We need a brushless AC servo motor for our range of machine axes, to run on the 200 V three-phase drive we already sell. Machine builders want 2 kW on a 100 mm flange: 6.36 N m continuous at 3,000 rpm, 19.1 N m peak, and 5,000 rpm top speed at reduced torque. The drive gives 13 A rms continuous and 56 A crest. Axes have to start and stop fast, so keep rotor inertia under 4 × 10⁻⁴ kg m² and cogging under 2 % of rated torque. No brake on this one. We'll build 20,000 a year in our own plant, and tooling made just for this motor is fine.

It has to drop into existing machines. Flange 100 square, pilot 95 h7 and 3 high, four 9 mm holes on a 115 circle at 45°, with M8 screws and 15 mm washers put in from behind. Shaft 19 h6, reaching 55 from the flange face, with a 6 x 6 x 42 key whose keyway ends 45 from the tip. The existing cables need MS3102A receptacles, 20-4P for power (A, B, C = U, V, W, D = earth) and 20-29P for the encoder (H = +5 V, G = 0 V, K and L = serial pair, J = frame). The drive expects 2,500 pulses a turn. Behind the flange face we have 230 mm, and the connectors may stand 115 mm above the shaft's axis. Keep it under 7.5 kg.

Belts and pinions put 490 N sideways at the middle of the shaft end, plus 196 N of thrust. It works in halls up to 40 °C with coolant about, so IP65 with the plugs on, leaving aside where the shaft comes out. Some customers bolt it to a gearbox, and that oil has to stay out.

---

**What the duty asks**

- Power: 6.36 N m × 314 rad/s = 2.0 kW. Peak torque is three times rated.
- Side load: the bearing centres stand 14 and 151 mm behind the flange face. With 490 N at 27.5 mm in front, the front bearing takes 490 × 178.5 / 137 = 640 N and the rear one 150 N.
- Heat: the body has about 0.08 m² of skin. At 10 W/m²K and 50 K above the hall it sheds about 40 W. The rest must leave through the flange into the machine.

**Torque inside a 100 mm square**

1. **Surface magnets of NdFeB.** The stator is 92 mm outside, 47.5 in the bore and 95 long. Rated torque then needs a gap shear of 6.36 / (2π × 0.0235² × 0.095) = 19 kPa, moderate for a closed motor without a fan. Ferrite has about a third of the remanence, so the core alone would be near 285 mm long, against 230 for the whole motor.

2. **Twelve teeth, eight poles, one coil a tooth.** End turns stay short, unlike those of a winding that spans several teeth. Cogging repeats every 360 / 24 = 15°, so the magnets stand in two rows 7.5° apart. One core design serves both rows: one of its ribs sits 3.75° beside the keyway, and the second core is turned end for end.

3. **A core split into star and yoke.** A one-piece core wound from the bore needs slot openings wide enough for a needle, which add cogging and waste copper room. Here 0.5 mm bridges close the slots. Each coil is wound outside on a one-piece bobbin, slides on to the star from outside, and dovetails key the star into the yoke ring. The bridges leak some flux, which I accept.

4. **Fifteen turns of 1.6 mm wire.** They lie in layers of 8, 5 and 2, because the slot narrows toward the bore. Phase resistance is about 0.16 Ω hot, so copper loss is 3 × 13² × 0.16 = 81 W. I estimate 6.6 N m at 13 A and 19.2 N m at 56 A crest.

5. **Magnets bonded and banded.** At 5,000 rpm each 20.6 g magnet pulls with 0.0206 × 524² × 0.021 = 119 N, about 0.2 MPa on its glue. A 0.25 mm glass-fibre band backs the glue and leaves a clear gap of 0.5 mm.

**A housing that grows more than its steel**

6. **Extruded frame, two cast brackets.** A die-cast frame 145 long with 1° of draft would gain 2.5 mm of wall toward one end. An extrusion in 6063-T6 has an even section, brings the four bolt ways with it, and leaves the corners open for M8 screws. The bore steps from 94 through 92 to 90, so the stator enters from the rear and stops on a shoulder.

7. **Stator shrunk in, 0.10 to 0.17 tight.** Aluminium outgrows steel by 11.4 × 10⁻⁶ per K, so the loosest fit lets go after 0.10 / (92 × 11.4 × 10⁻⁶) = 95 K, at about 115 °C. A film of epoxy backs it. Heating the frame to 160 °C opens it by 0.30 mm for assembly.

8. **Four M4 x 159 tie bolts, class 10.9.** They run from the rear bracket into threads in the flange, where separate screws at each end would need twice as many. At 2.5 kN each, friction holds 4 × 2,500 × 0.15 × 0.05 = 75 N m against 19.1. In a frame overheated to 105 °C the load rises to about 4.8 kN, or 550 MPa.

**Keeping the encoder gap while the shaft warms**

9. **Rear bearing fixed, front one sliding.** Shaft and frame differ by 137 × 11.4 × 10⁻⁶ × 70 = 0.11 mm between the bearings when hot. With the front bearing fixed, that would change the 0.3 mm encoder gap by more than a third. So a retainer clamps the rear 6004, and a wave washer loads the front 6005 with 150 N. The front bearing, 47 mm outside, passes through the 47.5 mm stator bore with the rotor.

10. **Optical encoder.** At 15.5 mm radius, 2,500 lines are 0.039 mm apart, which chrome on glass gives directly; a magnetic ring would need interpolation from much coarser poles. A gauged shim sets the gap. The hub's nose stands through the board with flats, so it can be turned to zero with the encoder running.

**Shaft duty against what the parts give**

| Need | Given |
|---|---|
| 6.36 N m rated | 6.6 N m at 13 A, estimated |
| 19.1 N m peak | 19.2 N m at 56 A, estimated |
| 5,000 rpm | 154 V line back EMF (0.51 N m/A × 524 / √3), below 200 V before the winding's inductive drop |
| 640 N at front bearing | about 20,000 h at 3,000 rpm, from a rating near 10 kN |
| 490 N and 19.1 N m on the shaft | about 50 MPa in the 15.5 mm left by the keyway, or 150 with a notch factor of 3; C45 bears about 200 MPa in endless reversals, surface and size counted |

**Making, at 20,000 a year**

- Brackets, encoder cover, pedestal and encoder base: A380 die castings, 0.5 mm left on machined faces, draft on the walls.
- Frame: extruded, sawn, and bored in one chucking so that the three diameters stay in line; its front corners are then milled back for the M8 washers.
- Star and yoke sheets: 0.5 mm M400-50A, each from its own progressive die. The star is bonded, the yoke laser welded in its notches.
- Bobbins: PPS-GF40, moulded in one piece, so there is no seam between wire and iron.
- Rotor cores: pressed and sintered with ribs and keyway, then bored.
- Shaft: C45, turned, seal track hardened, journals ground.
- Disc hub and brass balance rings: turned. Bearing retainer: stamped. Dust ring: moulded. Tie bolts: cold headed. Coils: wound on the bobbins. Both circuit boards: FR4.
- Gaskets and phase separators: cut on steel-rule dies.
- Bought: bearings, seal, O-rings, magnets, band, keys, wave washer, code disc, mask, receiver, emitter, receptacles, hot-surface sign and standard screws.

**Leads and sealing**

- Three 2 mm² leads leave the connection board outside the bearing retainer's rim, pass a grommet in the frame's top and lie in loops in the hollow pedestal. Their slack lets the receptacle be soldered above it. The earth lead ends on the pedestal casting.
- A five-wire harness with 70 mm of slack lets the encoder cover come off before the plug is pulled.
- O-rings of 1.5 mm cord, squeezed by a fifth, close both frame joints and the cover; flat gaskets close the pedestal and receptacles. A lip seal faces the gearbox oil.

**Order of assembly**

1. Slide the wound bobbins on to the star, press it into the yoke, add the separators, solder the connection board, then varnish, bake and test at 1,500 V.
2. Press the guide pin into the frame, heat the frame, lead the stator in along the pin and draw out the leads.
3. Fit the pedestal, grommet and earth; solder and screw down the power receptacle.
4. Shrink rings and cores on the shaft, bond and band the magnets, magnetise, balance.
5. Fit the bearings and clamp the rear one in its bracket.
6. Fit the front bracket with its wave washer, then lead the rotor in from the rear on a guide.
7. Tighten the tie bolts and press in the oil seal over a sleeve.
8. Fit encoder base, dust ring, shim, disc and board. Hold the rotor with direct current, set the hub to zero and tighten its screw.
9. Plug in the harness, close the cover, fit the key, stick on the hot-surface sign and run the motor.

For service, four screws open the encoder.

**Check against the brief**

- Rated torque and 2 kW: to be tested; the estimate has 4 % in hand.
- Peak torque: to be tested. The estimate has only 0.5 % in hand, the tightest point of the design. If it falls short, the core must grow longer, as far as the inertia allows.
- 5,000 rpm: not shown yet. The drop across the winding's inductance at 333 Hz stands at a right angle to the back EMF, which leaves √(200² − 154²) = 128 V for it, less a little for resistance. That drop has to be worked out, then the speed tested.
- Drive current: the estimates above use its 13 A and 56 A; to be tested with the torque.
- Inertia under 4 × 10⁻⁴ kg m²: met, about 3.6 × 10⁻⁴ (magnets 1.5, cores with the shaft inside them 1.5, the rest 0.6).
- Cogging under 2 %: to be tested; estimated under 1 %.
- Flange, pilot, shaft and key: met, with 100 square, 95 h7 and 3 high, four 9 mm holes on 115, 19 h6 reaching 55, and a 6 x 6 x 42 key whose keyway ends 45 from the tip.
- M8 washers: met. The bare extrusion would clear them by only 0.16 mm, before paint and tolerances, which can use that up. So the frame's front corners are milled back to a 17 mm circle round each screw, 18 mm long, which leaves (17 − 15) / 2 = 1 mm. It costs a cut and thins the wall at the bolt ways from 1.5 to 1 mm.
- Receptacles and pins: met. The 20-4P has U, V, W and earth on A to D; the 20-29P has +5 V on H, 0 V on G, the frame on J and the serial pair on K and L. 2,500 pulses: missed so far. The disc has the lines, but the board's serial electronics are not drawn. The circuit that turns the receiver's signals into the drive's serial message has to be worked out, with its 3.3 V supply, its line driver and their places on the board.
- Length 230: met, 205. Height 115: met, 102.8. Mass 7.5 kg: met, 6.5.
- 490 N and 196 N: met. The side load is worked above; the thrust and the washer's 150 N put 346 N along the rear bearing, with 150 N across it. That equals 0.56 × 150 + 1.6 × 346 = 640 N, or about 18,000 h at 3,000 rpm from a rating near 9.4 kN.
- 40 °C hall: to be tested. I estimate the frame at 90 °C, with the encoder board about as hot. The machine's mounting face must then carry away the other 41 W of copper loss and the iron loss; the plate this takes has to be worked out before release. The encoder's harness plug is rated for 105 °C, and there is no temperature sensor in the winding, so the drive must limit overload; the buyer has yet to confirm that it does for this motor. A frame at 90 °C burns a hand that touches it, so the motor carries a hot-surface sign on its top, and its manual must have the machine builder fix a perforated guard wherever hands can reach it. The guard slows the air, so the heat run must be made with it on.
- IP65 and gearbox oil: to be tested.
- No brake: met.
- 20,000 a year: the processes suit it; not costed.

design.py (build123d, millimetres) builds the pieces and their assembly, and ends with product, the parts list, where each made piece names the folder of its shop programs. Its other words: bodies: what moves as one, the first standing still; joins: how the copies of a body hold; joints: a tree, each at 0 in the pose drawn; flexible: thin and springy; cables: drawn only; order: each copy with the way it comes from, and how far; show: about six seconds of the product at work; stands: false if it is held, hung or bolted down; mounted: what a wall, door or bench holds; part_of: the larger machine; in_place: wound, tied or threaded where it sits; carries: the load of its use; yearly: how many are made in a year; spec: the ratings, loads, sizes and flows of such a product; drives: what moves each axis; tools: tool points with their payload; tolerances: datums, sizes and fits that matter, by piece. Part 1 of 2:

FILE: design.py
"""Brushless AC servo motor: 2 kW, 200 V, 3000 rpm, 100 mm flange, keyed shaft, oil seal, optical encoder, no brake."""
import math

from build123d import *


# Stations are measured along the shaft from the flange's face; the shaft's tip is positive.
SQUARE = 100
LENGTH = 205
STOCK = 0.5  # left on the die castings for machining
DRAFT_OUT, DRAFT_IN = 1, 2
LEAD_IN = 0.5
M3, M4, M5 = 3, 4, 5
PITCH = {M3: 0.5, M4: 0.7, M5: 0.8}
CLEAR = {M3: 3.4, M4: 4.5}

# Flange: pilot 95 h7, four holes for M8 on a 115 circle
FLANGE_T, FLANGE_ACROSS, FLANGE_CORNER_R = 10, 135, 3
PILOT_D, PILOT_H = 95, 3
MOUNT_PCD, MOUNT_HOLE_D = 115, 9
WASHER_ROOM_D, WASHER_ROOM_L = 17, 18  # milled into the frame's front corners: 1 clear round each washer, and short of the stator's seat

# Frame
FRAME_L = 145
FRAME_REAR = -FLANGE_T - FRAME_L
TUBE_D, RAW_BORE_D = 99.6, 89
BAND_W, TOP_W = 22.4, 50
FIN_T, FIN_PITCH, FIN_FIRST, FINS = 1.8, 6.8, 17, 3
FIN_TOP = FIN_FIRST + (FINS - 1) * FIN_PITCH + FIN_T / 2
LUG_W, LUG_H, LUG_R = 66, 96.6, 3  # the corners leave room for M8 washers of 15, ISO 7092
TIE_X, TIE_Y = 29, 43.5
TIE_HOLES = [(i * TIE_X, j * TIE_Y) for i, j in ((1, 1), (-1, 1), (-1, -1), (1, -1))]
TIE_L, TIE_THREAD_L, WASHER_T, TIE_WAY_D = 159, 16, 0.5, 5  # class 10.9, 2.5 kN cold and 4.8 kN in a frame overloaded to 105 C
FRONT_REGISTER_D, STATOR_D, REAR_REGISTER_D = 90, 92, 94
SPIGOT_L, SPIGOT_PLAY = 8, 0.03
SIGN_R, SIGN_T, SIGN_AHEAD = 23, 0.2, 75  # on the frame's flat top, ahead of the pedestal's middle
PIN_D, PIN_DRILL_D, PIN_HOLE_D, PIN_L, PIN_SUNK = 3, 2.8, 2.98, 5, 0.5  # goes in first: its round side leads a notch of the stator into place

# O-rings of 1.5 cord, squeezed by a fifth
CORD, GROOVE_W, GROOVE_DEEP, GROOVE_LAND = 1.5, 2, 1.2, 1.3

# Bearings and oil seal: bore, outside, width
FRONT_BEARING, REAR_BEARING, SEAL = (25, 47, 12), (20, 42, 12), (24, 38, 7)
FRONT_RACE, REAR_RACE, BALL_PLAY = (32, 36, 6.35), (27, 31, 6.35), 0.1  # inner shoulder, pitch circle, ball
WAVE_SEAT, WAVE_GAP, WAVE_FREE, WAVE_T, WAVE_D, WAVE_BORE, WAVES = -6, 2, 3.5, 0.6, 46, 37, 3  # 100 N a mm: 150 N of preload at 1000 MPa
FRONT_BEARING_Z = WAVE_SEAT - WAVE_GAP - FRONT_BEARING[2]
FRONT_SEAT_D = FRONT_BEARING[1] + 0.02  # the outer ring slides against the wave washer
SEAL_SEAT, SEAL_WALL_D = PILOT_H - SEAL[2], 30
FRONT_BOSS_D, FRONT_SHOULDER, FRONT_RECESS = 56, -2.5, -7
POCKET_RIM, POCKET_START, POCKET_REACH, POCKET_DEEP = 2.3, 18, 54.5, 5
RIBS, RIB_T = 6, 3

# Rear bracket; its own z runs from its outer face toward the encoder
REAR_T, NOTCH_R = 5, 7
REAR_FACE = FRAME_REAR - REAR_T
REAR_WALL, REAR_BORE_D, REAR_BOSS_D = 3, 36, 50
REAR_BEARING_Z = REAR_FACE + REAR_WALL
CLAMP_GAP = 0.2  # the retainer bears on the outer ring, not on the boss
REAR_BOSS_END = -REAR_WALL - REAR_BEARING[2] + CLAMP_GAP
COVER_PILOT_D, COVER_PILOT_H, COVER_PILOT_BORE = 72, 4.5, 65
RETAINER_D, RETAINER_T, RETAINER_LUG_D, RETAINER_SUNK, RETAINER_CBORE = 66, 4, 11, 4.3, 8
POST_R = 26.5  # circle of the retainer's screws, the encoder's screws and its posts
POST_ANGLES, BASE_SCREW_ANGLES = (90, 210, 330), (30, 150, 270)

# Stator: 12 teeth, 15 turns a tooth, 4 coils in series a phase, in star. Hot, it gives 6.6 N m at 13 A rms and 19.2 at 56 A crest
# The core is split, so that each coil is wound outside it: the wound bobbins slide on to a star of teeth, which is then pressed into the yoke
TEETH, SHEET_T, SHEETS, PACK_SHEETS = 12, 0.5, 190, 10
STACK_L = SHEETS * SHEET_T
STACK_FRONT = -29  # leaves 4 of air between the winding and the front bearing's boss
STACK_REAR = STACK_FRONT - STACK_L
SHRINK_FIT, STATOR_BORE_D = 0.1, 47.5  # 0.1 to 0.17 tight: the frame grips to 115 C at least, and runs at 90
TOOTH_W, TOOTH_NECK, SLOT_FLOOR, YOKE_BORE = 7, 25.1, 40.8, 83.7
BRIDGE_T, BRIDGE_L = 0.5, 1.6  # the bridges between the tooth tips close the slots
DOVETAIL_NECK, DOVETAIL_W, DOVETAIL_H = 4, 5, 1.5  # the carbide dies round all corners of the sheets by 0.1; they are drawn sharp
STAR_FIT = 0.04  # across the teeth's ends: it closes the magnetic joint, and the dovetails carry the torque
NOTCH_W, NOTCH_FLOOR = 3.1, 44.1
BOBBIN_PLAY, BOBBIN_END_PLAY, BOBBIN_DRAFT, DRUM_W, DRUM_END = 0.05, 0.2, 0.5, 9.3, 1.7
CHEEK_T, CHEEK_W, CHEEK_FRONT, CHEEK_REAR = 1, 18.6, 8, 9  # each turn is 2.5 or more from the iron, through air or along the plastic
SEPARATOR_T, SEPARATOR_FROM, SEPARATOR_TO, SEPARATOR_PAST = 0.2, 24.4, 41.7, 7.5
WIRE_D, WIRE_PITCH, WIRE_BEND_R, ENAMEL = 1.6, 1.7, 2.4, 0.03
LAYERS = [(8, 0, 1), (5, 5.5, -1), (2, 1, 1)]  # turns, pitches from the yoke to the first of them, and 1 if they are laid toward the bore
WIRE_X, WIRE_Y = (DRUM_W + WIRE_D) / 2 + ENAMEL, SLOT_FLOOR - BOBBIN_PLAY - CHEEK_T - WIRE_PITCH / 2  # the first turn
LAYER_STEP = WIRE_PITCH * math.cos(math.radians(30))  # along the slot each layer lies in the grooves of the last
BOARD_T = 1.6
COIL_TAIL = CHEEK_REAR + BOARD_T + 1.2
RING_BOARD_D, RING_BOARD_BORE, COIL_HOLE_D, LEAD_HOLE_D = 88, 52, 1.9, 2.2
LEAD_PAD_R = 37.5  # outside the bearing retainer's rim
FIRST_COIL = {"U": TEETH - 1, "V": 0, "W": 1}  # U, V, W turn the shaft anticlockwise, seen from its tip

# Rotor: 8 poles in two rows, which stand half a cogging period apart; cogging is under 1 % of the rated torque
POLES, MAGNET_ARC, MAGNET_T, MAGNET_ROWS, GLUE = 8, 40, 4, 2, 0.05
SKEW = 360 / math.lcm(TEETH, POLES) / MAGNET_ROWS
CORE_D, CORE_BORE, CORE_L, CORE_RIB_H, BAND_T = 38, 26, STACK_L / MAGNET_ROWS, 1, 0.25
CORE_KEY_W, CORE_KEY_L, CORE_KEY_DEEP, CORE_KEY_PLAY = 4, 20, 2.5, 0.04  # clocks both cores; their shrink fit carries the torque
ROTOR_D = CORE_D + 2 * MAGNET_T
MAGNET_L = CORE_L - 0.2
BALANCE_D, BALANCE_T, BALANCE_BORE = 45, 4, CORE_BORE - 0.03  # brass grows more than the shaft

# Shaft: 19 h6, 55 from the flange, key 6 x 6 to DIN 6885
SHAFT_D, SHAFT_TIP, SHAFT_SHOULDER = 19, 55, 4.5
KEY_W, KEY_L, KEY_REACH, KEYWAY_DEEP, KEY_FIT = 6, 42, 45, 3.5, 0.02  # keyway P9, ending 45 from the tip
KEY_Z = SHAFT_TIP - KEY_REACH + KEY_L / 2
COLLAR_D, REAR_SHOULDER_D, STUB_D = 31, 24, 10
BEARING_FIT, CORE_FIT, HUB_PLAY = 0.01, 0.03, 0.01
RELIEF_W, RELIEF_DEEP = 2, 0.3
CLIP_T, CLIP_GROOVE_D, CLIP_GROOVE_W = 1.2, 19, 1.3  # DIN 471 for 20
TIP_THREAD_L, STUB_THREAD_L = 12, 10

# Encoder, in the rear bracket's z
BASE_D, BASE_BORE, BASE_T, BASE_SPIGOT_L, POST_D, POST_H = 62, 29, 3, 1.5, 6.5, 18.5
DOWEL_ANGLES, DOWEL_SUNK, DOWEL_REAMED, DOWEL_DRILLED = (240, 60), 3.2, 3.7, 4.2  # the board sits on two dowels: a hole, then a slot
DOWEL_PLAY, DOWEL_SLOT_L = 0.03, 3.6
HUB_Z, HUB_D, HUB_FLANGE_D, HUB_FLANGE_T, DISC_SEAT_L, HUB_WALL = 2, 16, 20, 2, 2.5, 3
HUB_END, NOSE_D, NOSE_BORE, NOSE_AF, NOSE_FLATS_L = 25, 12, 7.5, 10, 4  # the nose stands through the board, with flats for a 10 mm spanner
DISC_Z, DISC_D, DISC_T, DISC_LINES = 15, 38, 1, 2500
DISC_PLAY = 0.1  # room to centre the lines on the hub's bore before the glue is cured
SHIM_T = 0.3  # picked from 0.1 to 0.6 to set the gap between disc and mask
HUB_SEAT = REAR_FACE - HUB_Z + SHIM_T
HUB_SHOULDER = DISC_Z + DISC_SEAT_L
HUB_FLOOR = HUB_SHOULDER - HUB_WALL
SHAFT_END = REAR_FACE - HUB_FLOOR + 0.5  # the hub seats on its shim, not on the shaft's end
OPTIC_R, MASK_GAP, MASK_T, RECEIVER_SIZE = 15.5, 0.3, 0.5, 6
DUST_D, DUST_BORE, DUST_WALL, PEG_D, PEG_L = 44, 24, 1.5, 2.5, 2.5
PEGS = [(0, -20), (17, 10.5)]  # uneven, so that the ring goes on one way only
TOWER_W, TOWER_H, TUNNEL_W, TUNNEL_H, EMITTER_D = 9, 10, 6.2, 5, 4.7
ENCODER_BOARD_D, ENCODER_BOARD_BORE, BOARD_HOLE_D = 61, NOSE_D + 1, 3.2
SOCKET_AT, SOCKET_PITCH, SOCKET_WAYS, SOCKET_HOLE_D = (0, 16), 2, 5, 0.8  # Molex Micro-Latch
EMITTER_LEADS_APART, EMITTER_HOLE_D = 2.54, 0.8

# Encoder cover, in the rear bracket's z
COVER_L = LENGTH + REAR_FACE
CUP_D, CUP_EDGE_R, NECK_EDGE_R, NECK_BLEND_R, COVER_WALL = 77, 2.5, 1.2, 1, 2.5
FOOT_T, FOOT_LONG, FOOT_SHORT, FOOT_TALL, FOOT_NARROW = 5, 81, 53, 79.4, 56.6
COVER_HOLES = [(i * 37.6, j * 23.6) for i, j in ((1, 1), (-1, 1), (-1, -1), (1, -1))]
NECK_W, NECK_FRONT, NECK_TOP, NECK_CENTRE = 40.6, 1.5, 61.5, 25.5

# Receptacles: MS3102A, shell size 20, thread 1 1/4-18 UNEF
SHELL_D, SHELL_PITCH, SHELL_H, SHELL_BORE, SHELL_REAR_D, SHELL_REAR_L = 31.75, 25.4 / 18, 19.5, 27.5, 28.5, 7
PLATE_W, PLATE_T, PLATE_HOLES_APART, PLATE_HOLE_D = 38.1, 2.2, 29.4, 3.2
PLATE_HOLES = [(i * PLATE_HOLES_APART / 2, j * PLATE_HOLES_APART / 2) for i, j in ((1, 1), (-1, 1), (-1, -1), (1, -1))]
INSERT_FACE, CUP_END = 5, -11
GASKET_T, GASKET_GAP = 1, 0.8  # squeezed by a fifth
ROOM_W, ROOM_BOSS_R, ROOM_DRAFT = 33, 3, 1.5  # the hollow under each receptacle

# Pedestal; its own z is up, its y toward the flange. Rows: height, width, rear, front
PEDESTAL_Z, PEDESTAL_H, PEDESTAL_R = -130.5, 29.5, 2
PEDESTAL_ROWS = [(-STOCK, 41.4, -20.2, 29.6), (10, 40.9, -20, 27.8), (23, 40.3, -19.7, 21), (PEDESTAL_H + STOCK, 40, -19.5, 20)]
CORNER_CORES, CORNER_CORE_H = [(14.6, 18.3, 6.4), (15.2, -15, 5.6)], 19
PAD_D, RIM_GASKET_W = 32, 3.2  # the pad seats on bare frame: it earths the frame and sets the gasket's squeeze
FLOOR_T, LEAD_WAY, LEAD_WAY_D = 2.5, (0, -7), 14
FLOOR_HOLES = [(i * 11.8, j * 5) for i, j in ((1, 1), (-1, 1), (-1, -1), (1, -1))]
EARTH_AT, EARTH_BOSS_D, EARTH_BOSS_H, EARTH_WASHER_T = (0, 11), 9, 6.5, 0.8
LUG_D, LUG_T, LUG_REACH, BARREL_D, BARREL_L, LUG_ANGLE = 8.5, 0.8, 12.6, 4.1, 4.8, 225  # ring terminal R2-4

# Blind M3 threads: full thread, and the drill's full diameter
M3_THREAD, M3_DRILLED, POST_THREAD, POST_DRILLED = 6, 7.5, 7.5, 9

BOTTOM = (Align.CENTER, Align.CENTER, Align.MIN)
TOP = (Align.CENTER, Align.CENTER, Align.MAX)


def polar(radius, angle):
    return radius * math.cos(math.radians(angle)), radius * math.sin(math.radians(angle))


def turned(point, angle):
    x, y, _ = Vector(*point).rotate(Axis.Z, angle)
    return x, y


def lean(depth, draft=DRAFT_IN):
    return abs(depth) * math.tan(math.radians(draft))


def outline(points, plane=Plane.XY):
    """A sketch through corners (u, v), or (u, v, radius) where they are rounded."""
    with BuildSketch(plane) as sketch:
        Polygon(*[p[:2] for p in points], align=None)
        for u, v, radius in (p for p in points if len(p) == 3):
            fillet(sketch.vertices().sort_by_distance((u, v, 0))[0], radius)
    return sketch.sketch


def section(points):
    """Half of a round piece's section, as (radius, z)."""
    return outline(points, Plane.XZ)


def ring_section(bore, outside, width, edge):
    a, b = bore / 2, outside / 2
    return section([(a, edge), (a + edge, 0), (b - edge, 0), (b, edge), (b, width - edge), (b - edge, width), (a + edge, width), (a, width - edge)])


def drill_point(d):
    return d / 2 / math.tan(math.radians(70))


def tapped_hole(size, thread, drilled):
    """A blind tapped hole from z = 0 down: the thread at its major diameter, the tap drill and its point."""
    core = size - PITCH[size]
    with BuildPart(mode=Mode.PRIVATE) as hole:
        revolve(section([(0, 0), (size / 2, 0), (size / 2, -thread), (core / 2, -thread), (core / 2, -drilled), (0, -drilled - drill_point(core))]), Axis.Z)
    return hole.part


def spigot(register_d, root, way, length=SPIGOT_L):
    """Outside of a spigot with its O-ring groove, from the root to the end."""
    r, end = (register_d - SPIGOT_PLAY) / 2, root + way * length
    floor, a, b = register_d / 2 - GROOVE_DEEP, end - way * (GROOVE_LAND + GROOVE_W), end - way * GROOVE_LAND
    return [(r, root), (r, a), (floor, a), (floor, b), (r, b), (r, end - way * LEAD_IN), (r - LEAD_IN, end)]


def groove_middle(root, way, length=SPIGOT_L):
    return root + way * (length - GROOVE_LAND - GROOVE_W / 2)


# ---------------------------------------------------------------- housing

MOUNT_HOLES = [polar(MOUNT_PCD / 2, 45 + 90 * k) for k in range(4)]
FRONT_SPIGOT = spigot(FRONT_REGISTER_D, -FLANGE_T, -1)
FRONT_BEARING_BORE = [(FRONT_SEAT_D / 2 + LEAD_IN, FRONT_BEARING_Z), (FRONT_SEAT_D / 2, FRONT_BEARING_Z + LEAD_IN), (FRONT_SEAT_D / 2, WAVE_SEAT), (SEAL_WALL_D / 2, WAVE_SEAT)]
SEAL_BORE = [(SEAL[1] / 2 + LEAD_IN, PILOT_H), (SEAL[1] / 2, PILOT_H - LEAD_IN), (SEAL[1] / 2, SEAL_SEAT), (SEAL_WALL_D / 2, SEAL_SEAT)]
PILOT = [(PILOT_D / 2 - LEAD_IN, PILOT_H), (PILOT_D / 2, PILOT_H - LEAD_IN), (PILOT_D / 2, 0)]


def flange_pockets():
    """In the mounting face; they keep the corners' walls even"""
    with BuildSketch(Plane.XY.offset(STOCK)) as plan:
        Rectangle(SQUARE - 2 * POCKET_RIM, SQUARE - 2 * POCKET_RIM)
        Circle(POCKET_REACH, mode=Mode.INTERSECT)
        Circle(PILOT_D / 2 + STOCK + 0.6, mode=Mode.SUBTRACT)
        for turn in (0, 90):
            Rectangle(SQUARE, 2 * POCKET_START, rotation=turn, mode=Mode.SUBTRACT)
        for places, d in ((MOUNT_HOLES, MOUNT_HOLE_D), (TIE_HOLES, M4 + 2)):
            with Locations(places):
                Circle(d / 2 + POCKET_RIM, mode=Mode.SUBTRACT)
        fillet(plan.vertices(), 0.8)
    pockets = []
    for mouth in plan.sketch.faces():
        with BuildPart(mode=Mode.PRIVATE) as pocket:
            extrude(mouth, amount=POCKET_DEEP + STOCK, dir=(0, 0, -1))
            draft(pocket.faces().sort_by(Axis.Z)[1:-1], Plane.XY.offset(STOCK), -DRAFT_IN)
            fillet(pocket.faces().sort_by(Axis.Z)[0].edges(), 0.5)
        pockets.append(pocket.part)
    return pockets


def front_casting():
    """The front bracket as it leaves the die."""
    parting, face, top = -FLANGE_T - STOCK, STOCK, PILOT_H + STOCK
    boss_end, ring_end = FRONT_BEARING_Z - STOCK, -FLANGE_T - SPIGOT_L - STOCK
    seat, seal, wall = FRONT_SEAT_D / 2 - STOCK, SEAL[1] / 2 - STOCK, SEAL_WALL_D / 2 - STOCK
    boss, ring, pilot = FRONT_BOSS_D / 2, FRONT_REGISTER_D / 2 + STOCK, PILOT_D / 2 + STOCK
    ring_bore, pilot_bore, seal_boss = ring - 4, pilot - 3.2, seal + 4
    with BuildPart() as casting:
        with BuildSketch(Plane.XY.offset(parting)) as flange:
            Rectangle(SQUARE, SQUARE)
            Circle(FLANGE_ACROSS / 2, mode=Mode.INTERSECT)
            fillet(flange.vertices(), FLANGE_CORNER_R)
        extrude(amount=face - parting, taper=DRAFT_OUT)
        Cylinder(pilot - 1, 4 * FLANGE_T, mode=Mode.SUBTRACT)
        # Pilot, web, bearing boss and spigot
        revolve(section([
            (wall, WAVE_SEAT - STOCK), (wall + 0.1, SEAL_SEAT + STOCK), (seal - lean(SEAL[2]), SEAL_SEAT + STOCK, 0.8), (seal, top),
            (seal_boss, top), (seal_boss + 0.4, FRONT_SHOULDER, 1.5), (boss, FRONT_SHOULDER, 2.5), (boss + 0.4, FRONT_RECESS, 1.5),
            (pilot_bore - lean(top - FRONT_RECESS, 3), FRONT_RECESS, 1.5), (pilot_bore, top),
            (pilot, top), (pilot + 0.1, face), (pilot + 0.1, parting), (ring + lean(SPIGOT_L), parting), (ring, ring_end),
            (ring_bore, ring_end), (ring_bore - lean(SPIGOT_L, 3), parting, 1.5), (boss + lean(boss_end - parting, 3), parting, 1.5), (boss, boss_end),
            (seat, boss_end), (seat - lean(boss_end - WAVE_SEAT), WAVE_SEAT - STOCK, 0.8)]), Axis.Z)
        # Ribs from the boss to the spigot
        with BuildSketch(Plane.XY.offset(parting + 1)):
            with PolarLocations((boss + ring_bore) / 2, RIBS):
                Rectangle(ring_bore - boss + 3, RIB_T + 0.5)
        extrude(amount=-SPIGOT_L, taper=3)
        add(flange_pockets(), mode=Mode.SUBTRACT)
        # Cored mounting holes and tie bolt holes
        for places, small, large in ((MOUNT_HOLES, MOUNT_HOLE_D - 2.2, MOUNT_HOLE_D - 2 * STOCK), (TIE_HOLES, 2.5, 3.1)):
            with Locations([(x, y, parting) for x, y in places]):
                Cone(small / 2, large / 2, face - parting, align=BOTTOM, mode=Mode.SUBTRACT)
    return casting.part


def make_front_bracket():
    ring_end, between = FRONT_SPIGOT[-1][1], FRONT_BOSS_D / 2 + 4
    with BuildPart() as bracket:
        add(front_casting())
        revolve(section([
            *reversed(SEAL_BORE), *PILOT, (FLANGE_ACROSS, 0), (FLANGE_ACROSS, -FLANGE_T), *FRONT_SPIGOT,
            (between, ring_end), (between, FRONT_BEARING_Z), *FRONT_BEARING_BORE]), Axis.Z, mode=Mode.INTERSECT)
        with Locations(MOUNT_HOLES):
            Hole(MOUNT_HOLE_D / 2)
        with Locations(TIE_HOLES):
            Hole(M4 / 2)
    return bracket.part


def frame_profile():
    """The extruded section."""
    with BuildSketch() as profile:
        Circle(TUBE_D / 2)
        Rectangle(SQUARE, BAND_W)
        with Locations([(0, side * (FIN_FIRST + k * FIN_PITCH)) for k in range(FINS) for side in (1, -1)]):
            Rectangle(SQUARE, FIN_T)
        RectangleRounded(LUG_W, LUG_H, LUG_R)
        Rectangle(TOP_W, SQUARE)
        fillet([v for v in profile.vertices() if abs(v.X) > LUG_W / 2 - 0.1 and FIN_TOP - 0.1 < abs(v.Y) < TIE_Y - 4 and abs(v.X) < SQUARE / 2 - 1], 2)
        fillet([v for v in profile.vertices() if (abs(v.X) > LUG_W / 2 + 1 and abs(v.Y) < FIN_TOP - 0.1) or abs(v.X) > SQUARE / 2 - 0.1 or abs(abs(v.X) - TOP_W / 2) < 0.1], 0.4)
        Circle(RAW_BORE_D / 2, mode=Mode.SUBTRACT)
        with Locations(TIE_HOLES):
            Circle(TIE_WAY_D / 2, mode=Mode.SUBTRACT)
    return profile.sketch


# The frame's own z runs from its front end; the bore is listed from the rear, the way the stator goes in
FRAME_BORE = [
    (REAR_REGISTER_D / 2 + 0.4, -FRAME_L), (REAR_REGISTER_D / 2, -FRAME_L + 1), (REAR_REGISTER_D / 2, -FRAME_L + SPIGOT_L + 0.5),
    (STATOR_D / 2, -FRAME_L + SPIGOT_L + 3), (STATOR_D / 2, STACK_FRONT + FLANGE_T), (FRONT_REGISTER_D / 2, STACK_FRONT + FLANGE_T),
    (FRONT_REGISTER_D / 2, -1), (FRONT_REGISTER_D / 2 + 0.4, 0)]
FRAME_TOP = Plane((0, SQUARE / 2, PEDESTAL_Z + FLANGE_T), x_dir=(-1, 0, 0), z_dir=(0, 1, 0))
FRAME_SIDE = Plane((-SQUARE / 2, 0, -FRAME_L / 2), x_dir=(0, 0, 1), z_dir=(-1, 0, 0))


def make_frame():
    with BuildPart() as frame:
        extrude(frame_profile(), amount=-FRAME_L)
        revolve(section([(0, -FRAME_L), *FRAME_BORE, (0, 0)]), Axis.Z, mode=Mode.SUBTRACT)
        with Locations(FRAME_TOP):  # under the pedestal
            with Locations(LEAD_WAY):
                Hole(LEAD_WAY_D / 2, 10)
            with Locations(FLOOR_HOLES):
                Hole(M3 / 2, 10)
        with Locations(FRAME_SIDE):
            CounterSinkHole(PIN_HOLE_D / 2, PIN_D / 2 + 0.3, 10, 90)
        with Locations(MOUNT_HOLES):  # beside the M8 washers
            Cylinder(WASHER_ROOM_D / 2, WASHER_ROOM_L, align=TOP, mode=Mode.SUBTRACT)
    return frame.part


def make_warning_sign():
    """Its black edge and symbol are printed."""
    with BuildPart() as sign:
        with BuildSketch() as triangle:
            RegularPolygon(SIGN_R, 3, rotation=90)
            fillet(triangle.vertices(), 2)
        extrude(amount=SIGN_T)
    return sign.part


REAR_SPIGOT = spigot(REAR_REGISTER_D, -REAR_T, -1)
COVER_PILOT = spigot(COVER_PILOT_D, 0, 1, COVER_PILOT_H)
REAR_BEARING_BORE = [
    (REAR_BEARING[1] / 2 + LEAD_IN, REAR_BOSS_END), (REAR_BEARING[1] / 2, REAR_BOSS_END + LEAD_IN), (REAR_BEARING[1] / 2, -REAR_WALL),
    (REAR_BORE_D / 2, -REAR_WALL), (REAR_BORE_D / 2, -LEAD_IN), (REAR_BORE_D / 2 + LEAD_IN, 0)]
POSTS = [polar(POST_R, a) for a in POST_ANGLES]
BASE_HOLES = [polar(POST_R, a) for a in BASE_SCREW_ANGLES]


def cross(long, short, tall, narrow, notch_r, corner_r, top_r):
    """A square with its corners notched: long x short across, narrow x tall upright."""
    with BuildSketch() as sketch:
        RectangleRounded(long, short, corner_r)
        RectangleRounded(narrow, tall, top_r)
        fillet([v for v in sketch.vertices() if abs(abs(v.X) - narrow / 2) + abs(abs(v.Y) - short / 2) < 0.01], notch_r)
    return sketch.sketch


def rear_casting():
    """The rear bracket as it leaves the die."""
    parting, face, top = -REAR_T - STOCK, STOCK, COVER_PILOT_H + STOCK
    boss_end, ring_end, shut = REAR_BOSS_END - STOCK, -REAR_T - SPIGOT_L - STOCK, -REAR_WALL - STOCK
    seat, bore, boss = REAR_BEARING[1] / 2 - STOCK, REAR_BORE_D / 2 - STOCK, REAR_BOSS_D / 2
    ring, pilot, pilot_bore = REAR_REGISTER_D / 2 + STOCK, COVER_PILOT_D / 2 + STOCK, COVER_PILOT_BORE / 2
    ring_bore = ring - 5.2
    plate = cross(SQUARE, 2 * FIN_TOP + 0.6, LUG_H + 0.4, LUG_W + 0.6, NOTCH_R, 1, LUG_R + 1)
    with BuildPart() as casting:
        extrude(Pos(0, 0, parting) * plate, amount=face - parting)
        draft(casting.faces().sort_by(Axis.Z)[1:-1], Plane.XY.offset(parting), DRAFT_OUT)
        Cylinder(ring - 1, 4 * REAR_T, mode=Mode.SUBTRACT)
        # Cover pilot, web, bearing boss and spigot
        revolve(section([
            (bore, shut), (bore + 0.2, face), (pilot_bore - STOCK - 0.3, face, 0.8), (pilot_bore - STOCK, top), (pilot, top), (pilot + 0.2, face, 0.8),
            (ring, face), (ring, parting), (ring + lean(SPIGOT_L), parting), (ring, ring_end),
            (ring_bore, ring_end), (ring_bore - lean(SPIGOT_L, 3), -REAR_T, 1.5), (boss + lean(boss_end + REAR_T, 3), -REAR_T, 1.5), (boss, boss_end),
            (seat, boss_end), (seat - lean(REAR_BEARING[2]), shut, 0.8)]), Axis.Z)
        # Lugs for the retainer's screws, cored
        with Locations([(x, y, boss_end) for x, y in POSTS]):
            Cone(RETAINER_LUG_D / 2 - 1, RETAINER_LUG_D / 2, -REAR_T + 0.5 - boss_end, align=BOTTOM)
            Cone(CLEAR[M4] / 2 - 0.3, CLEAR[M4] / 2 - 0.8, shut - boss_end, align=BOTTOM, mode=Mode.SUBTRACT)
        with Locations([(x, y, shut) for x, y in POSTS]):
            Cone(RETAINER_CBORE / 2 - 0.7, RETAINER_CBORE / 2 - 0.3, face - shut, align=BOTTOM, mode=Mode.SUBTRACT)
    return casting.part


def make_rear_bracket():
    ring_end, between = REAR_SPIGOT[-1][1], REAR_BOSS_D / 2 + 12
    with BuildPart() as bracket:
        add(rear_casting())
        revolve(section([
            *REAR_BEARING_BORE, (COVER_PILOT_BORE / 2, 0), (COVER_PILOT_BORE / 2, COVER_PILOT_H), *reversed(COVER_PILOT),
            (SQUARE, 0), (SQUARE, -REAR_T), *REAR_SPIGOT, (between, ring_end), (between, REAR_BOSS_END)]), Axis.Z, mode=Mode.INTERSECT)
        with Locations(TIE_HOLES):
            Hole(CLEAR[M4] / 2)
        with Locations(POSTS):
            Hole(CLEAR[M4] / 2)
            Cylinder(RETAINER_CBORE / 2, RETAINER_SUNK, align=TOP, mode=Mode.SUBTRACT)
        for places, hole in ((COVER_HOLES, tapped_hole(M3, M3_THREAD, M3_DRILLED)), (BASE_HOLES, tapped_hole(M3, POST_THREAD, POST_DRILLED))):
            with Locations(places):
                add(hole, mode=Mode.SUBTRACT)
    return bracket.part


def make_retainer():
    """Clamps the rear bearing's outer ring"""
    with BuildPart() as retainer:
        with BuildSketch():
            Circle(RETAINER_D / 2)
            Circle(REAR_BORE_D / 2, mode=Mode.SUBTRACT)
            with Locations(POSTS):
                Circle(M4 / 2, mode=Mode.SUBTRACT)
        extrude(amount=RETAINER_T)
    return retainer.part


def room(seat, depth, above=0):
    """The hollow under a receptacle, with a boss in each corner"""
    with BuildSketch(seat) as mouth:
        Rectangle(ROOM_W, ROOM_W)
        with Locations(PLATE_HOLES):
            Circle(ROOM_BOSS_R, mode=Mode.SUBTRACT)
        fillet(mouth.vertices(), 2)
    with BuildPart(mode=Mode.PRIVATE) as core:
        extrude(mouth.sketch, amount=-depth, taper=ROOM_DRAFT)
        fillet(core.faces().sort_by(Axis(seat.origin, seat.z_dir))[0].edges(), 0.8)
        if above:
            extrude(mouth.sketch, amount=above)
    return core.part


NECK_SEAT = Plane((0, NECK_TOP, NECK_CENTRE), x_dir=(-1, 0, 0), z_dir=(0, 1, 0))
NECK_ROOM_DEEP = 34
COVER_BORE = [(COVER_PILOT_D / 2 + 0.4, 0), (COVER_PILOT_D / 2, 0.8), (COVER_PILOT_D / 2, COVER_PILOT_H + 0.5)]


def cover_inside():
    """The cup's hollow and the pocket that thins the neck's front wall"""
    mouth, end = COVER_PILOT_D / 2 - STOCK, COVER_L - COVER_WALL
    with BuildPart(mode=Mode.PRIVATE) as inside:
        revolve(section([(0, -STOCK), (mouth, -STOCK), (mouth - lean(end, 1.5), end, 1.5), (0, end)]), Axis.Z)
        with BuildSketch(Plane.XY.offset(-STOCK)) as pocket:
            Rectangle(NECK_W - 2 * COVER_WALL, NECK_TOP - COVER_WALL, align=(Align.CENTER, Align.MIN))
            Circle(mouth + COVER_WALL + STOCK, mode=Mode.SUBTRACT)
            fillet(pocket.vertices(), 1.5)
        extrude(amount=NECK_CENTRE - ROOM_W / 2 - COVER_WALL + STOCK, taper=DRAFT_IN)
        fillet(inside.faces().filter_by(Plane.XY).sort_by(Axis.Z)[-2].edges(), 0.8)
    return inside.part


def cover_casting():
    """The encoder cover as it leaves the die."""
    foot = Pos(0, 0, NECK_FRONT) * cross(FOOT_LONG, FOOT_SHORT, FOOT_TALL, FOOT_NARROW, 3, 2, 1.5)
    top = NECK_TOP + STOCK + lean(COVER_L, DRAFT_OUT)
    with BuildPart() as casting:
        with BuildSketch(Plane.XY.offset(NECK_FRONT)):
            Rectangle(NECK_W, top, align=(Align.CENTER, Align.MIN))
        extrude(amount=COVER_L - NECK_FRONT, taper=DRAFT_OUT)
        fillet(casting.faces().sort_by(Axis.Z)[-1].edges().sort_by(Axis.Y)[1:-1], NECK_EDGE_R)
        revolve(section([
            (0, NECK_FRONT), (CUP_D / 2 + 0.9, NECK_FRONT), (CUP_D / 2 + 0.9, FOOT_T), (CUP_D / 2, FOOT_T, 0.8),
            (CUP_D / 2 - lean(COVER_L - FOOT_T, DRAFT_OUT), COVER_L, CUP_EDGE_R), (0, COVER_L)]), Axis.Z)
        extrude(foot, amount=FOOT_T - NECK_FRONT, taper=DRAFT_IN)
        extrude(foot, amount=-NECK_FRONT - STOCK, taper=DRAFT_IN)
        fillet([edge for edge in casting.edges().filter_by(GeomType.LINE, reverse=True) if edge.bounding_box().size.Z > COVER_L / 2], NECK_BLEND_R)
        add(cover_inside(), mode=Mode.SUBTRACT)
        add(room(NECK_SEAT, NECK_ROOM_DEEP, 5), mode=Mode.SUBTRACT)
    return casting.part


def make_encoder_cover():
    with BuildPart() as cover:
        add(cover_casting())
        split(bisect_by=Plane.XY, keep=Keep.TOP)
        split(bisect_by=NECK_SEAT, keep=Keep.BOTTOM)
        revolve(section([(0, 0), *COVER_BORE, (0, COVER_BORE[-1][1])]), Axis.Z, mode=Mode.SUBTRACT)
        with Locations(COVER_HOLES):
            Hole(CLEAR[M3] / 2)
        hole = tapped_hole(M3, M3_THREAD, M3_DRILLED)
        with Locations(NECK_SEAT):
            with Locations(PLATE_HOLES):
                add(hole, mode=Mode.SUBTRACT)
    return cover.part


def pedestal_section(height, width, rear, front):
    with BuildSketch(Plane.XY.offset(height)) as sketch:
        with Locations((0, (rear + front) / 2)):
            RectangleRounded(width, front - rear, PEDESTAL_R)
    return sketch.sketch


def pedestal_cores():
    """Hollows the sloping front and the four corners from below"""
    with BuildPart(mode=Mode.PRIVATE) as core:
        loft([pedestal_section(-STOCK, 33, 19, 26.4), pedestal_section(12, 32, 19.5, 23.8)], ruled=True)
        fillet(core.faces().sort_by(Axis.Z)[-1].edges(), 0.8)
        for x, y, d in CORNER_CORES:
            with Locations((-x, y, -STOCK), (x, y, -STOCK)):
                Cone(d / 2, d / 2 - lean(CORNER_CORE_H, 2.5), CORNER_CORE_H, align=BOTTOM)
    return core.part


def pedestal_casting():
    """The pedestal as it leaves the die."""
    with BuildPart() as casting:
        loft([pedestal_section(*row) for row in PEDESTAL_ROWS], ruled=True)
        add(room(Plane.XY.offset(PEDESTAL_H), PEDESTAL_H - FLOOR_T, 5), mode=Mode.SUBTRACT)
        add(pedestal_cores(), mode=Mode.SUBTRACT)
        with Locations((*EARTH_AT, 1)):
            Cone(EARTH_BOSS_D / 2 + 1.4, EARTH_BOSS_D / 2 + 1, EARTH_BOSS_H - 1, align=BOTTOM)
        with Locations((0, 0, -GASKET_GAP - STOCK)):
            Cone(PAD_D / 2 + STOCK - 0.1, PAD_D / 2 + STOCK, GASKET_GAP, align=BOTTOM)
            with Locations(LEAD_WAY):
                Cone(LEAD_WAY_D / 2 - STOCK - 0.2, LEAD_WAY_D / 2 - STOCK, FLOOR_T + GASKET_GAP + STOCK, align=BOTTOM, mode=Mode.SUBTRACT)
    return casting.part


def make_pedestal():
    with BuildPart() as pedestal:
        add(pedestal_casting())
        revolve(section([(0, -GASKET_GAP), (PAD_D / 2, -GASKET_GAP), (PAD_D / 2, 0), (PLATE_W, 0), (PLATE_W, PEDESTAL_H), (0, PEDESTAL_H)]), Axis.Z, mode=Mode.INTERSECT)
        for places, d in ((FLOOR_HOLES, CLEAR[M3]), ([LEAD_WAY], LEAD_WAY_D), ([EARTH_AT], M4)):
            with Locations(places):
                Cylinder(d / 2, 2 * EARTH_BOSS_H, mode=Mode.SUBTRACT)
        hole = tapped_hole(M3, M3_THREAD, M3_DRILLED)
        with Locations([(x, y, PEDESTAL_H) for x, y in PLATE_HOLES]):
            add(hole, mode=Mode.SUBTRACT)
    return pedestal.part


def make_pedestal_gasket():
    _, width, rear, front = PEDESTAL_ROWS[0]
    with BuildPart() as gasket:
        extrude(pedestal_section(0, width - 1, rear + 0.5, front - 0.5), amount=GASKET_T)
        inset = RIM_GASKET_W + 0.5
        extrude(pedestal_section(0, width - 2 * inset, rear + inset, front - inset), amount=GASKET_T, mode=Mode.SUBTRACT)
    return gasket.part


def make_receptacle_gasket():
    with BuildPart() as gasket:
        with BuildSketch():
            RectangleRounded(PLATE_W + 0.6, PLATE_W + 0.6, 4.6)
            Circle(SHELL_REAR_D / 2 + 0.25, mode=Mode.SUBTRACT)
            with Locations(PLATE_HOLES):
                Circle(PLATE_HOLE_D / 2, mode=Mode.SUBTRACT)
        extrude(amount=GASKET_T)
    return gasket.part


# ---------------------------------------------------------------- stator

HALF_SLOT = 180 / TEETH
LEAD_PADS = {phase: polar(LEAD_PAD_R, 90 + 360 / TEETH * coil) for phase, coil in FIRST_COIL.items()}


def mirrored(side):
    """The corners of an outline that is symmetric about y, from those of its right side."""
    return [*side, *[(-x, *rest) for x, *rest in reversed(side)]]


def dovetail(root):
    """Right side of the tongue on a tooth that points along y."""
    return [(DOVETAIL_NECK / 2, root), (DOVETAIL_W / 2, root + DOVETAIL_H)]


def make_lamination():
    """The star of teeth."""
    ring, root = STATOR_BORE_D / 2 + BRIDGE_T, SLOT_FLOOR + STAR_FIT / 2
    bridge = [turned((x, ring), -HALF_SLOT) for x in (0, -BRIDGE_L / 2)]
    tooth = outline([(0, 0), *mirrored([*bridge, (TOOTH_W / 2, TOOTH_NECK), (TOOTH_W / 2, root), *dovetail(root)])])
    with BuildPart() as lamination:
        with BuildSketch():
            with PolarLocations(0, TEETH):
                add(tooth)
            Circle(STATOR_BORE_D / 2, mode=Mode.SUBTRACT)
        extrude(amount=SHEET_T)
    return lamination.part


def make_yoke_lamination():
    groove = outline(mirrored([(TOOTH_W, SLOT_FLOOR - 2), (TOOTH_W, SLOT_FLOOR), *dovetail(SLOT_FLOOR)]))
    with BuildSketch() as bore:
        RegularPolygon(SLOT_FLOOR, TEETH, major_radius=False, rotation=HALF_SLOT)
        Circle(YOKE_BORE / 2, mode=Mode.INTERSECT)
        with PolarLocations(0, TEETH):
            add(groove)
    with BuildPart() as lamination:
        with BuildSketch():
            Circle((STATOR_D + SHRINK_FIT) / 2)
            add(bore.sketch, mode=Mode.SUBTRACT)
            with PolarLocations(NOTCH_FLOOR + 3, TEETH):  # every other one takes a weld seam; the stator pin runs in a free one
                Rectangle(6, NOTCH_W, mode=Mode.SUBTRACT)
        extrude(amount=SHEET_T)
    return lamination.part


BOBBIN_FROM, BOBBIN_TO = TOOTH_NECK + BOBBIN_PLAY, SLOT_FLOOR - BOBBIN_PLAY


def bobbin_bore(before=0):
    """Room for the tooth, widest at the end where it enters."""
    wider = lean(BOBBIN_TO - BOBBIN_FROM + before, BOBBIN_DRAFT)
    with BuildPart(mode=Mode.PRIVATE) as bore:
        with BuildSketch(Plane.XZ.offset(before - BOBBIN_FROM)):
            with Locations((0, STACK_L / 2)):
                Rectangle(TOOTH_W + 2 * (BOBBIN_PLAY + wider), STACK_L + 2 * (BOBBIN_END_PLAY + wider))
        extrude(amount=BOBBIN_FROM - before - BOBBIN_TO, taper=BOBBIN_DRAFT)
    return bore.part


def make_bobbin():
    """One moulding round a tooth that points along y: it has no seam between wire and iron, and its cheeks cover tooth tip and yoke."""
    edge, roof = WIRE_BEND_R - WIRE_D / 2, lean(DRUM_W / 2, BOBBIN_DRAFT)
    drum = [(DRUM_W / 2, roof - DRUM_END, edge), (DRUM_W / 2, STACK_L + DRUM_END - roof, edge)]
    slot_side = [turned((-SEPARATOR_T / 2 - GLUE, y), -HALF_SLOT) for y in (STATOR_BORE_D / 2, STATOR_D / 2)]
    with BuildPart() as bobbin:
        with BuildSketch(Plane.YZ):
            with Locations((BOBBIN_FROM, -CHEEK_REAR), (BOBBIN_TO - CHEEK_T, -CHEEK_REAR)):
                Rectangle(CHEEK_T, CHEEK_REAR + STACK_L + CHEEK_FRONT, align=Align.MIN)
        extrude(amount=CHEEK_W / 2, both=True, taper=BOBBIN_DRAFT)
        extrude(outline(mirrored(slot_side)), amount=2 * STACK_L, both=True, mode=Mode.INTERSECT)
        extrude(outline([(0, -DRUM_END), *drum, (0, STACK_L + DRUM_END), *mirrored(drum)[2:]], Plane.XZ.offset(-BOBBIN_FROM - CHEEK_T / 2)),
                amount=BOBBIN_TO - BOBBIN_FROM - CHEEK_T, dir=(0, 1, 0))
        add(bobbin_bore(), mode=Mode.SUBTRACT)
    return bobbin.part


def make_separator():
    """Stands between the two phases in a slot, and reaches past their end turns."""
    with BuildPart() as separator:
        with BuildSketch():
            RectangleRounded(SEPARATOR_TO - SEPARATOR_FROM, STACK_L + 2 * SEPARATOR_PAST, 1)
        extrude(amount=SEPARATOR_T)
    return separator.part


def coil_runs():
    """Where the wire runs along the tooth, in the order of winding: across, radial, layer."""
    return [(side * (WIRE_X + layer * LAYER_STEP), WIRE_Y - (first + way * k) * WIRE_PITCH, layer)
            for layer, (turns, first, way) in enumerate(LAYERS) for k in range(turns) for side in (-1, 1)]


def coil_corners():
    """The wire's middle line as corners, each with its bend radius. The stack stands from z = 0 up; both tails point down."""
    runs = coil_runs()
    corners = [(Vector(*runs[0][:2], -COIL_TAIL), 0)]
    for k, pair in enumerate(zip(runs, runs[1:])):
        under = max(run[2] for run in pair) + (k == len(runs) - 3)  # the last turn crosses the one before it
        rise = DRUM_END + ENAMEL + WIRE_D / 2 + WIRE_PITCH * under
        corners += [(Vector(x, y, -rise if k % 2 else STACK_L + rise), WIRE_BEND_R + LAYER_STEP * layer) for x, y, layer in pair]
    return corners + [(Vector(*runs[-1][:2], -COIL_TAIL), 0)]


def make_coil():
    corners = coil_corners()
    with BuildPart() as coil:
        with BuildLine() as wire:
            here = corners[0][0]
            for (before, _), (corner, radius), (after, _) in zip(corners, corners[1:], corners[2:]):
                back, on = (before - corner).normalized(), (after - corner).normalized()
                Line(here, corner + back * radius)
                here = corner + on * radius
                TangentArc(corner + back * radius, here, tangent=-back)
            Line(here, corners[-1][0])
        with BuildSketch(Plane(corners[0][0])):
            Circle(WIRE_D / 2)
        sweep(path=wire.wire())
    return coil.part


# Start and finish of each coil
COIL_ENDS = [[turned(run[:2], 360 / TEETH * k) for run in (coil_runs()[0], coil_runs()[-1])] for k in range(TEETH)]


def make_connection_board():
    """Joins the coils into three phases and the star point."""
    with BuildPart() as board:
        with BuildSketch():
            Circle(RING_BOARD_D / 2)
            Circle(RING_BOARD_BORE / 2, mode=Mode.SUBTRACT)
            with Locations([end for ends in COIL_ENDS for end in ends]):
                Circle(COIL_HOLE_D / 2, mode=Mode.SUBTRACT)
            with Locations(list(LEAD_PADS.values())):
                Circle(LEAD_HOLE_D / 2, mode=Mode.SUBTRACT)
        extrude(amount=BOARD_T)
    return board.part


# ---------------------------------------------------------------- rotor

COLLAR_REAR = STACK_FRONT + BALANCE_T
# From each end toward the collar: diameter, where it starts, where it ends, lead-in (radial, axial), and whether it is ground
FRONT_STEPS = [
    (SHAFT_D, SHAFT_TIP, SHAFT_SHOULDER, (0.8, 0.8), True),
    (SEAL[0], SHAFT_SHOULDER, WAVE_SEAT - 0.5, (0.6, 1.5), True),
    (FRONT_BEARING[0] + BEARING_FIT, WAVE_SEAT - 0.5, FRONT_BEARING_Z, (0.4, 1), True),
    (COLLAR_D, FRONT_BEARING_Z, COLLAR_REAR, (0.3, 0.3), False)]
REAR_STEPS = [
    (STUB_D - HUB_PLAY, SHAFT_END, HUB_SEAT, (0.5, 0.5), True),
    (REAR_BEARING[0] + BEARING_FIT, HUB_SEAT, REAR_BEARING_Z + REAR_BEARING[2], (0.5, 1), True),
    (REAR_SHOULDER_D, REAR_BEARING_Z + REAR_BEARING[2], STACK_REAR - BALANCE_T - 2, (0.3, 0.3), False),
    (CORE_BORE + CORE_FIT, STACK_REAR - BALANCE_T - 2, COLLAR_REAR, (0.5, 1.5), True)]


def shaft_side(steps, way):
    """Corners of the steps, with a relief at each shoulder that the grinding wheel meets."""
    corners = []
    for d, start, end, (radial, axial), ground in steps:
        corners += [(d / 2 - radial, start), (d / 2, start + way * axial)]
        relief = end - way * RELIEF_W
        corners += [(d / 2, relief), (d / 2 - RELIEF_DEEP, relief), (d / 2 - RELIEF_DEEP, end)] if ground else [(d / 2, end)]
    return corners


SHAFT_HOLES = [(SHAFT_TIP, 0, M5, TIP_THREAD_L), (SHAFT_END, 180, M4, STUB_THREAD_L)]  # end, turned over by, size, thread
KEYWAYS = [(SHAFT_D / 2 - KEYWAY_DEEP, KEY_Z, KEY_W, KEY_L), (CORE_BORE / 2 - CORE_KEY_DEEP, STACK_REAR + CORE_L, CORE_KEY_W, CORE_KEY_L)]  # floor, middle, width, length
CENTRE_MOUTH = 1.2  # the centres' cones are this much wider than the threads


def make_shaft():
    with BuildPart() as shaft:
        revolve(section([(0, SHAFT_TIP), *shaft_side(FRONT_STEPS, -1), *reversed(shaft_side(REAR_STEPS, 1)), (0, SHAFT_END)]), Axis.Z)
        with BuildSketch(Plane.XY.offset(REAR_BEARING_Z)):
            Circle(REAR_BEARING[0])
            Circle(CLIP_GROOVE_D / 2, mode=Mode.SUBTRACT)
        extrude(amount=-CLIP_GROOVE_W, mode=Mode.SUBTRACT)
        for floor, middle, width, length in KEYWAYS:
            with BuildSketch(Plane.XZ.offset(-floor)):
                with Locations((0, middle)):
                    SlotOverall(length - KEY_FIT, width - KEY_FIT, rotation=90)
            extrude(amount=-width, mode=Mode.SUBTRACT)
        for end, over, size, thread in SHAFT_HOLES:
            hole, mouth = tapped_hole(size, thread, thread + 3), (size + CENTRE_MOUTH) / 2
            with Locations(Location((0, 0, end), (over, 0, 0))):
                add(hole, mode=Mode.SUBTRACT)
                Cone(1, mouth, (mouth - 1) / math.tan(math.radians(30)), align=TOP, mode=Mode.SUBTRACT)
    return shaft.part


def core_outline():
    """Ribs place the magnets. One of them stands half the skew beside the keyway, so a core that is turned end for end staggers its row."""
    rib = 360 / POLES - MAGNET_ARC - 2 * math.degrees(GLUE / (CORE_D / 2))
    with BuildSketch() as ribs:
        with PolarLocations(0, POLES, SKEW / 2):
            Polygon((0, 0), polar(CORE_D, -rib / 2), polar(CORE_D, rib / 2), align=None)
        Circle(CORE_D / 2 + CORE_RIB_H, mode=Mode.INTERSECT)
        Circle(CORE_D / 2)
    return ribs.sketch


def core_bore(d):
    with BuildSketch() as bore:
        Circle(d / 2)
        RectangleRounded(CORE_KEY_W + CORE_KEY_PLAY, CORE_BORE / 2 - CORE_KEY_DEEP + CORE_KEY_W + 0.3, 0.3, align=(Align.CENTER, Align.MIN))
    return bore.sketch


def make_rotor_core():
    with BuildPart() as core:
        extrude(core_outline() - core_bore(CORE_BORE), amount=CORE_L)
        revolve(ring_section(CORE_BORE, ROTOR_D, CORE_L, LEAD_IN), Axis.Z, mode=Mode.INTERSECT)
    return core.part


def make_balance_ring():
    with BuildPart() as ring:
        revolve(ring_section(BALANCE_BORE, BALANCE_D, BALANCE_T, LEAD_IN), Axis.Z)
    return ring.part


def make_magnet():
    inner, outer = CORE_D / 2 + GLUE, ROTOR_D / 2
    with BuildPart() as magnet:
        revolve(section([(inner, 0), (outer, 0), (outer, MAGNET_L), (inner, MAGNET_L)]), Axis.Z, MAGNET_ARC)
    return magnet.part


def tube(bore, outside, length):
    with BuildPart() as part:
        with BuildSketch():
            Circle(outside / 2)
            Circle(bore / 2, mode=Mode.SUBTRACT)
        extrude(amount=length)
    return part.part


def make_retaining_band():
    return tube(ROTOR_D, ROTOR_D + 2 * BAND_T, STACK_L)


def make_key(width, length):
    with BuildPart() as key:
        with BuildSketch():
            SlotOverall(length, width, rotation=90)
        extrude(amount=width)
        chamfer(key.edges().group_by(Axis.Z)[-1], 0.3)
    return key.part


def make_inner_ring(bearing, race):
    shoulder, pitch, ball = race
    with BuildPart() as ring:
        add(tube(bearing[0], shoulder, bearing[2]))
        with Locations((0, 0, bearing[2] / 2)):
            Torus(pitch / 2, ball / 2 + BALL_PLAY, mode=Mode.SUBTRACT)
    return ring.part


def make_outer_ring(bearing, race):
    """With both seals, and the row of balls as one ring"""
    shoulder, pitch, ball = race
    inner, outer, width = shoulder / 2 + 0.3, bearing[1] / 2, bearing[2]
    lip = outer - (bearing[1] - bearing[0]) * 0.16
    with BuildPart() as ring:
        revolve(section([(inner, 0.3), (lip, 0.3), (lip, 0), (outer, 0, 0.6), (outer, width, 0.6), (lip, width), (lip, width - 0.3), (inner, width - 0.3)]), Axis.Z)
        with Locations((0, 0, width / 2)):
            Torus(pitch / 2, ball / 2)
    return ring.part


def make_circlip():
    with BuildPart() as clip:
        with BuildSketch():
            with Locations((0, -0.5)):
                Circle(CLIP_GROOVE_D / 2 + 2.1)
            with Locations((-2.8, 11), (2.8, 11)):
                Circle(2.1)
                Circle(1, mode=Mode.SUBTRACT)
            Circle(CLIP_GROOVE_D / 2, mode=Mode.SUBTRACT)
            with Locations((0, 11)):
                Rectangle(1.6, 6, mode=Mode.SUBTRACT)
        extrude(amount=CLIP_T)
    return clip.part


def make_wave_washer():
    """Drawn as fitted, pressed a little into its seat and the bearing."""
    swing = (WAVE_GAP + 0.2 - WAVE_T) / 2
    rims = [Edge.make_spline([Vector(*polar(d / 2, a), swing * (1 - math.cos(math.radians(WAVES * a)))) for a in range(0, 360, 10)], periodic=True) for d in (WAVE_BORE, WAVE_D)]
    with BuildPart() as washer:
        add(Solid.extrude(Face.make_surface_from_curves(*rims), (0, 0, WAVE_T)))
    return washer.part


def make_oil_seal():
    """The open side, with the spring behind the lip, faces the machine's oil."""
    lip, outer, width = SEAL[0] / 2, SEAL[1] / 2, SEAL[2]
    with BuildPart() as seal:
        revolve(section([
            (lip + 0.3, 0), (outer - 0.5, 0), (outer, 0.8), (outer, width), (outer - 1.5, width), (outer - 1.5, 1.5), (lip + 2.2, 1.5), (lip + 2.2, 3.5),
            (lip + 3, 4.2), (lip + 3, 5.5), (lip + 0.9, 5.5), (lip - 0.2, 4.5), (lip + 0.9, 2), (lip + 0.3, 0.8)]), Axis.Z)
    return seal.part


def o_ring_bore(register_d):
    return register_d - 2 * CORD


def make_o_ring(register_d):
    """As sold; its groove stretches it by under one per cent."""
    with BuildPart() as ring:
        Torus((o_ring_bore(register_d) + CORD) / 2, CORD / 2)
    return ring.part


# ---------------------------------------------------------------- encoder

BASE_SPIGOT = [((REAR_BORE_D - SPIGOT_PLAY) / 2 - 0.3, -BASE_SPIGOT_L), ((REAR_BORE_D - SPIGOT_PLAY) / 2, -BASE_SPIGOT_L + 0.3), ((REAR_BORE_D - SPIGOT_PLAY) / 2, 0)]
DOWELS = [polar(POST_R, a) for a in DOWEL_ANGLES]


def base_casting():
    """The encoder base as it leaves the die."""
    bore, rim, pilot, end = BASE_BORE / 2, BASE_D / 2, REAR_BORE_D / 2 + STOCK, -BASE_SPIGOT_L - STOCK
    with BuildPart() as casting:
        revolve(section([(bore, end), (pilot, end), (pilot + 0.1, -STOCK), (rim, -STOCK), (rim - lean(BASE_T), BASE_T), (bore + 0.4, BASE_T)]), Axis.Z)
        with Locations([(x, y, BASE_T) for x, y in POSTS + DOWELS]):
            Cone(POST_D / 2 + lean(POST_H - BASE_T), POST_D / 2, POST_H + STOCK - BASE_T, align=BOTTOM)
    return casting.part

def dowel_hole():
    """Countersunk, drilled and reamed, from z = 0 down."""
    seat, core, mouth = PIN_HOLE_D / 2, PIN_DRILL_D / 2, PIN_D / 2 + 0.3
    with BuildPart(mode=Mode.PRIVATE) as hole:
        revolve(section([(0, 0), (mouth, 0), (seat, seat - mouth), (seat, -DOWEL_REAMED), (core, -DOWEL_REAMED), (core, -DOWEL_DRILLED), (0, -DOWEL_DRILLED - drill_point(PIN_DRILL_D))]), Axis.Z)
    return hole.part


def make_encoder_base():
    with BuildPart() as base:
        add(base_casting())
        revolve(section([(0, -BASE_SPIGOT_L), *BASE_SPIGOT, (BASE_D, 0), (BASE_D, POST_H), (0, POST_H)]), Axis.Z, mode=Mode.INTERSECT)
        with Locations(BASE_HOLES):
            Hole(CLEAR[M3] / 2)
        with Locations(PEGS):
            Hole(PEG_D / 2)
        hole = tapped_hole(M3, POST_THREAD, POST_DRILLED)
        with Locations([(x, y, POST_H) for x, y in POSTS]):
            add(hole, mode=Mode.SUBTRACT)
        hole = dowel_hole()
        with Locations([(x, y, POST_H) for x, y in DOWELS]):
            add(hole, mode=Mode.SUBTRACT)
    return base.part


DUST_H = POST_H - BASE_T - 0.25
OPTIC_ANGLE = 180  # between a post and a screw of the base
OPTIC = polar(OPTIC_R, OPTIC_ANGLE)
EMITTER_PADS = [turned((POST_R, side * EMITTER_LEADS_APART / 2), OPTIC_ANGLE) for side in (-1, 1)]


def emitter_tunnel():
    """The way under the dust ring's tower for the emitter and its wires."""
    with BuildPart(mode=Mode.PRIVATE) as tunnel:
        with BuildSketch():
            with PolarLocations(OPTIC_R + 10 - TUNNEL_W / 2, 1, OPTIC_ANGLE):
                SlotOverall(20, TUNNEL_W)
        extrude(amount=TUNNEL_H, taper=3)
        fillet(tunnel.faces().sort_by(Axis.Z)[-1].edges(), 0.3)
    return tunnel.part


def make_dust_ring():
    """Shields the disc and holds the emitter."""
    outer, bore = DUST_D / 2, DUST_BORE / 2
    with BuildPart() as ring:
        revolve(section([(bore, 0), (outer, 0), (outer - lean(DUST_H, 0.6), DUST_H), (outer - DUST_WALL, DUST_H), (outer - DUST_WALL - lean(DUST_H, 0.6), DUST_WALL, 0.6), (bore, DUST_WALL)]), Axis.Z)
        with BuildSketch():
            with PolarLocations(OPTIC_R + 10 - TOWER_W / 2, 1, OPTIC_ANGLE):
                SlotOverall(20, TOWER_W)
            Circle(outer - 0.5, mode=Mode.INTERSECT)
        extrude(amount=TOWER_H, taper=DRAFT_OUT)
        add(emitter_tunnel(), mode=Mode.SUBTRACT)
        with Locations(OPTIC):
            Hole(EMITTER_D / 2 + GLUE)
        with Locations(PEGS):
            Cylinder(PEG_D / 2 - GLUE, PEG_L, align=TOP)
    return ring.part


HUB_NOSE = [
    (NOSE_D / 2 - 0.3, HUB_END), (NOSE_D / 2, HUB_END - 0.3), (NOSE_D / 2, HUB_SHOULDER),
    (HUB_D / 2 - 0.3, HUB_SHOULDER), (HUB_D / 2, HUB_SHOULDER - 0.3), (HUB_D / 2, DISC_Z), (HUB_FLANGE_D / 2, DISC_Z)]
HUB_SHANK = [(HUB_D / 2 - 0.3, HUB_Z), (HUB_D / 2, HUB_Z + 0.3), (HUB_D / 2, DISC_Z - HUB_FLANGE_T), (HUB_FLANGE_D / 2, DISC_Z - HUB_FLANGE_T)]
HUB_BORE = [(STUB_D / 2 + 0.3, HUB_Z), (STUB_D / 2, HUB_Z + 0.3), (STUB_D / 2, HUB_FLOOR), (CLEAR[M4] / 2, HUB_FLOOR)]


def make_disc_hub():
    """With the board on and running, a spanner turns it to the encoder's zero and holds it while its screw is tightened."""
    with BuildPart() as hub:
        revolve(section([*HUB_NOSE, *reversed(HUB_SHANK), *HUB_BORE, (CLEAR[M4] / 2, HUB_SHOULDER), (NOSE_BORE / 2, HUB_SHOULDER), (NOSE_BORE / 2, HUB_END)]), Axis.Z)
        with Locations([(0, side * (NOSE_AF + NOSE_D) / 2, HUB_END) for side in (-1, 1)]):
            Box(NOSE_D, NOSE_D, NOSE_FLATS_L, align=TOP, mode=Mode.SUBTRACT)
    return hub.part


def make_code_disc():
    """Its lines and three commutation tracks are a chrome pattern on the glass."""
    return tube(HUB_D + DISC_PLAY, DISC_D, DISC_T)
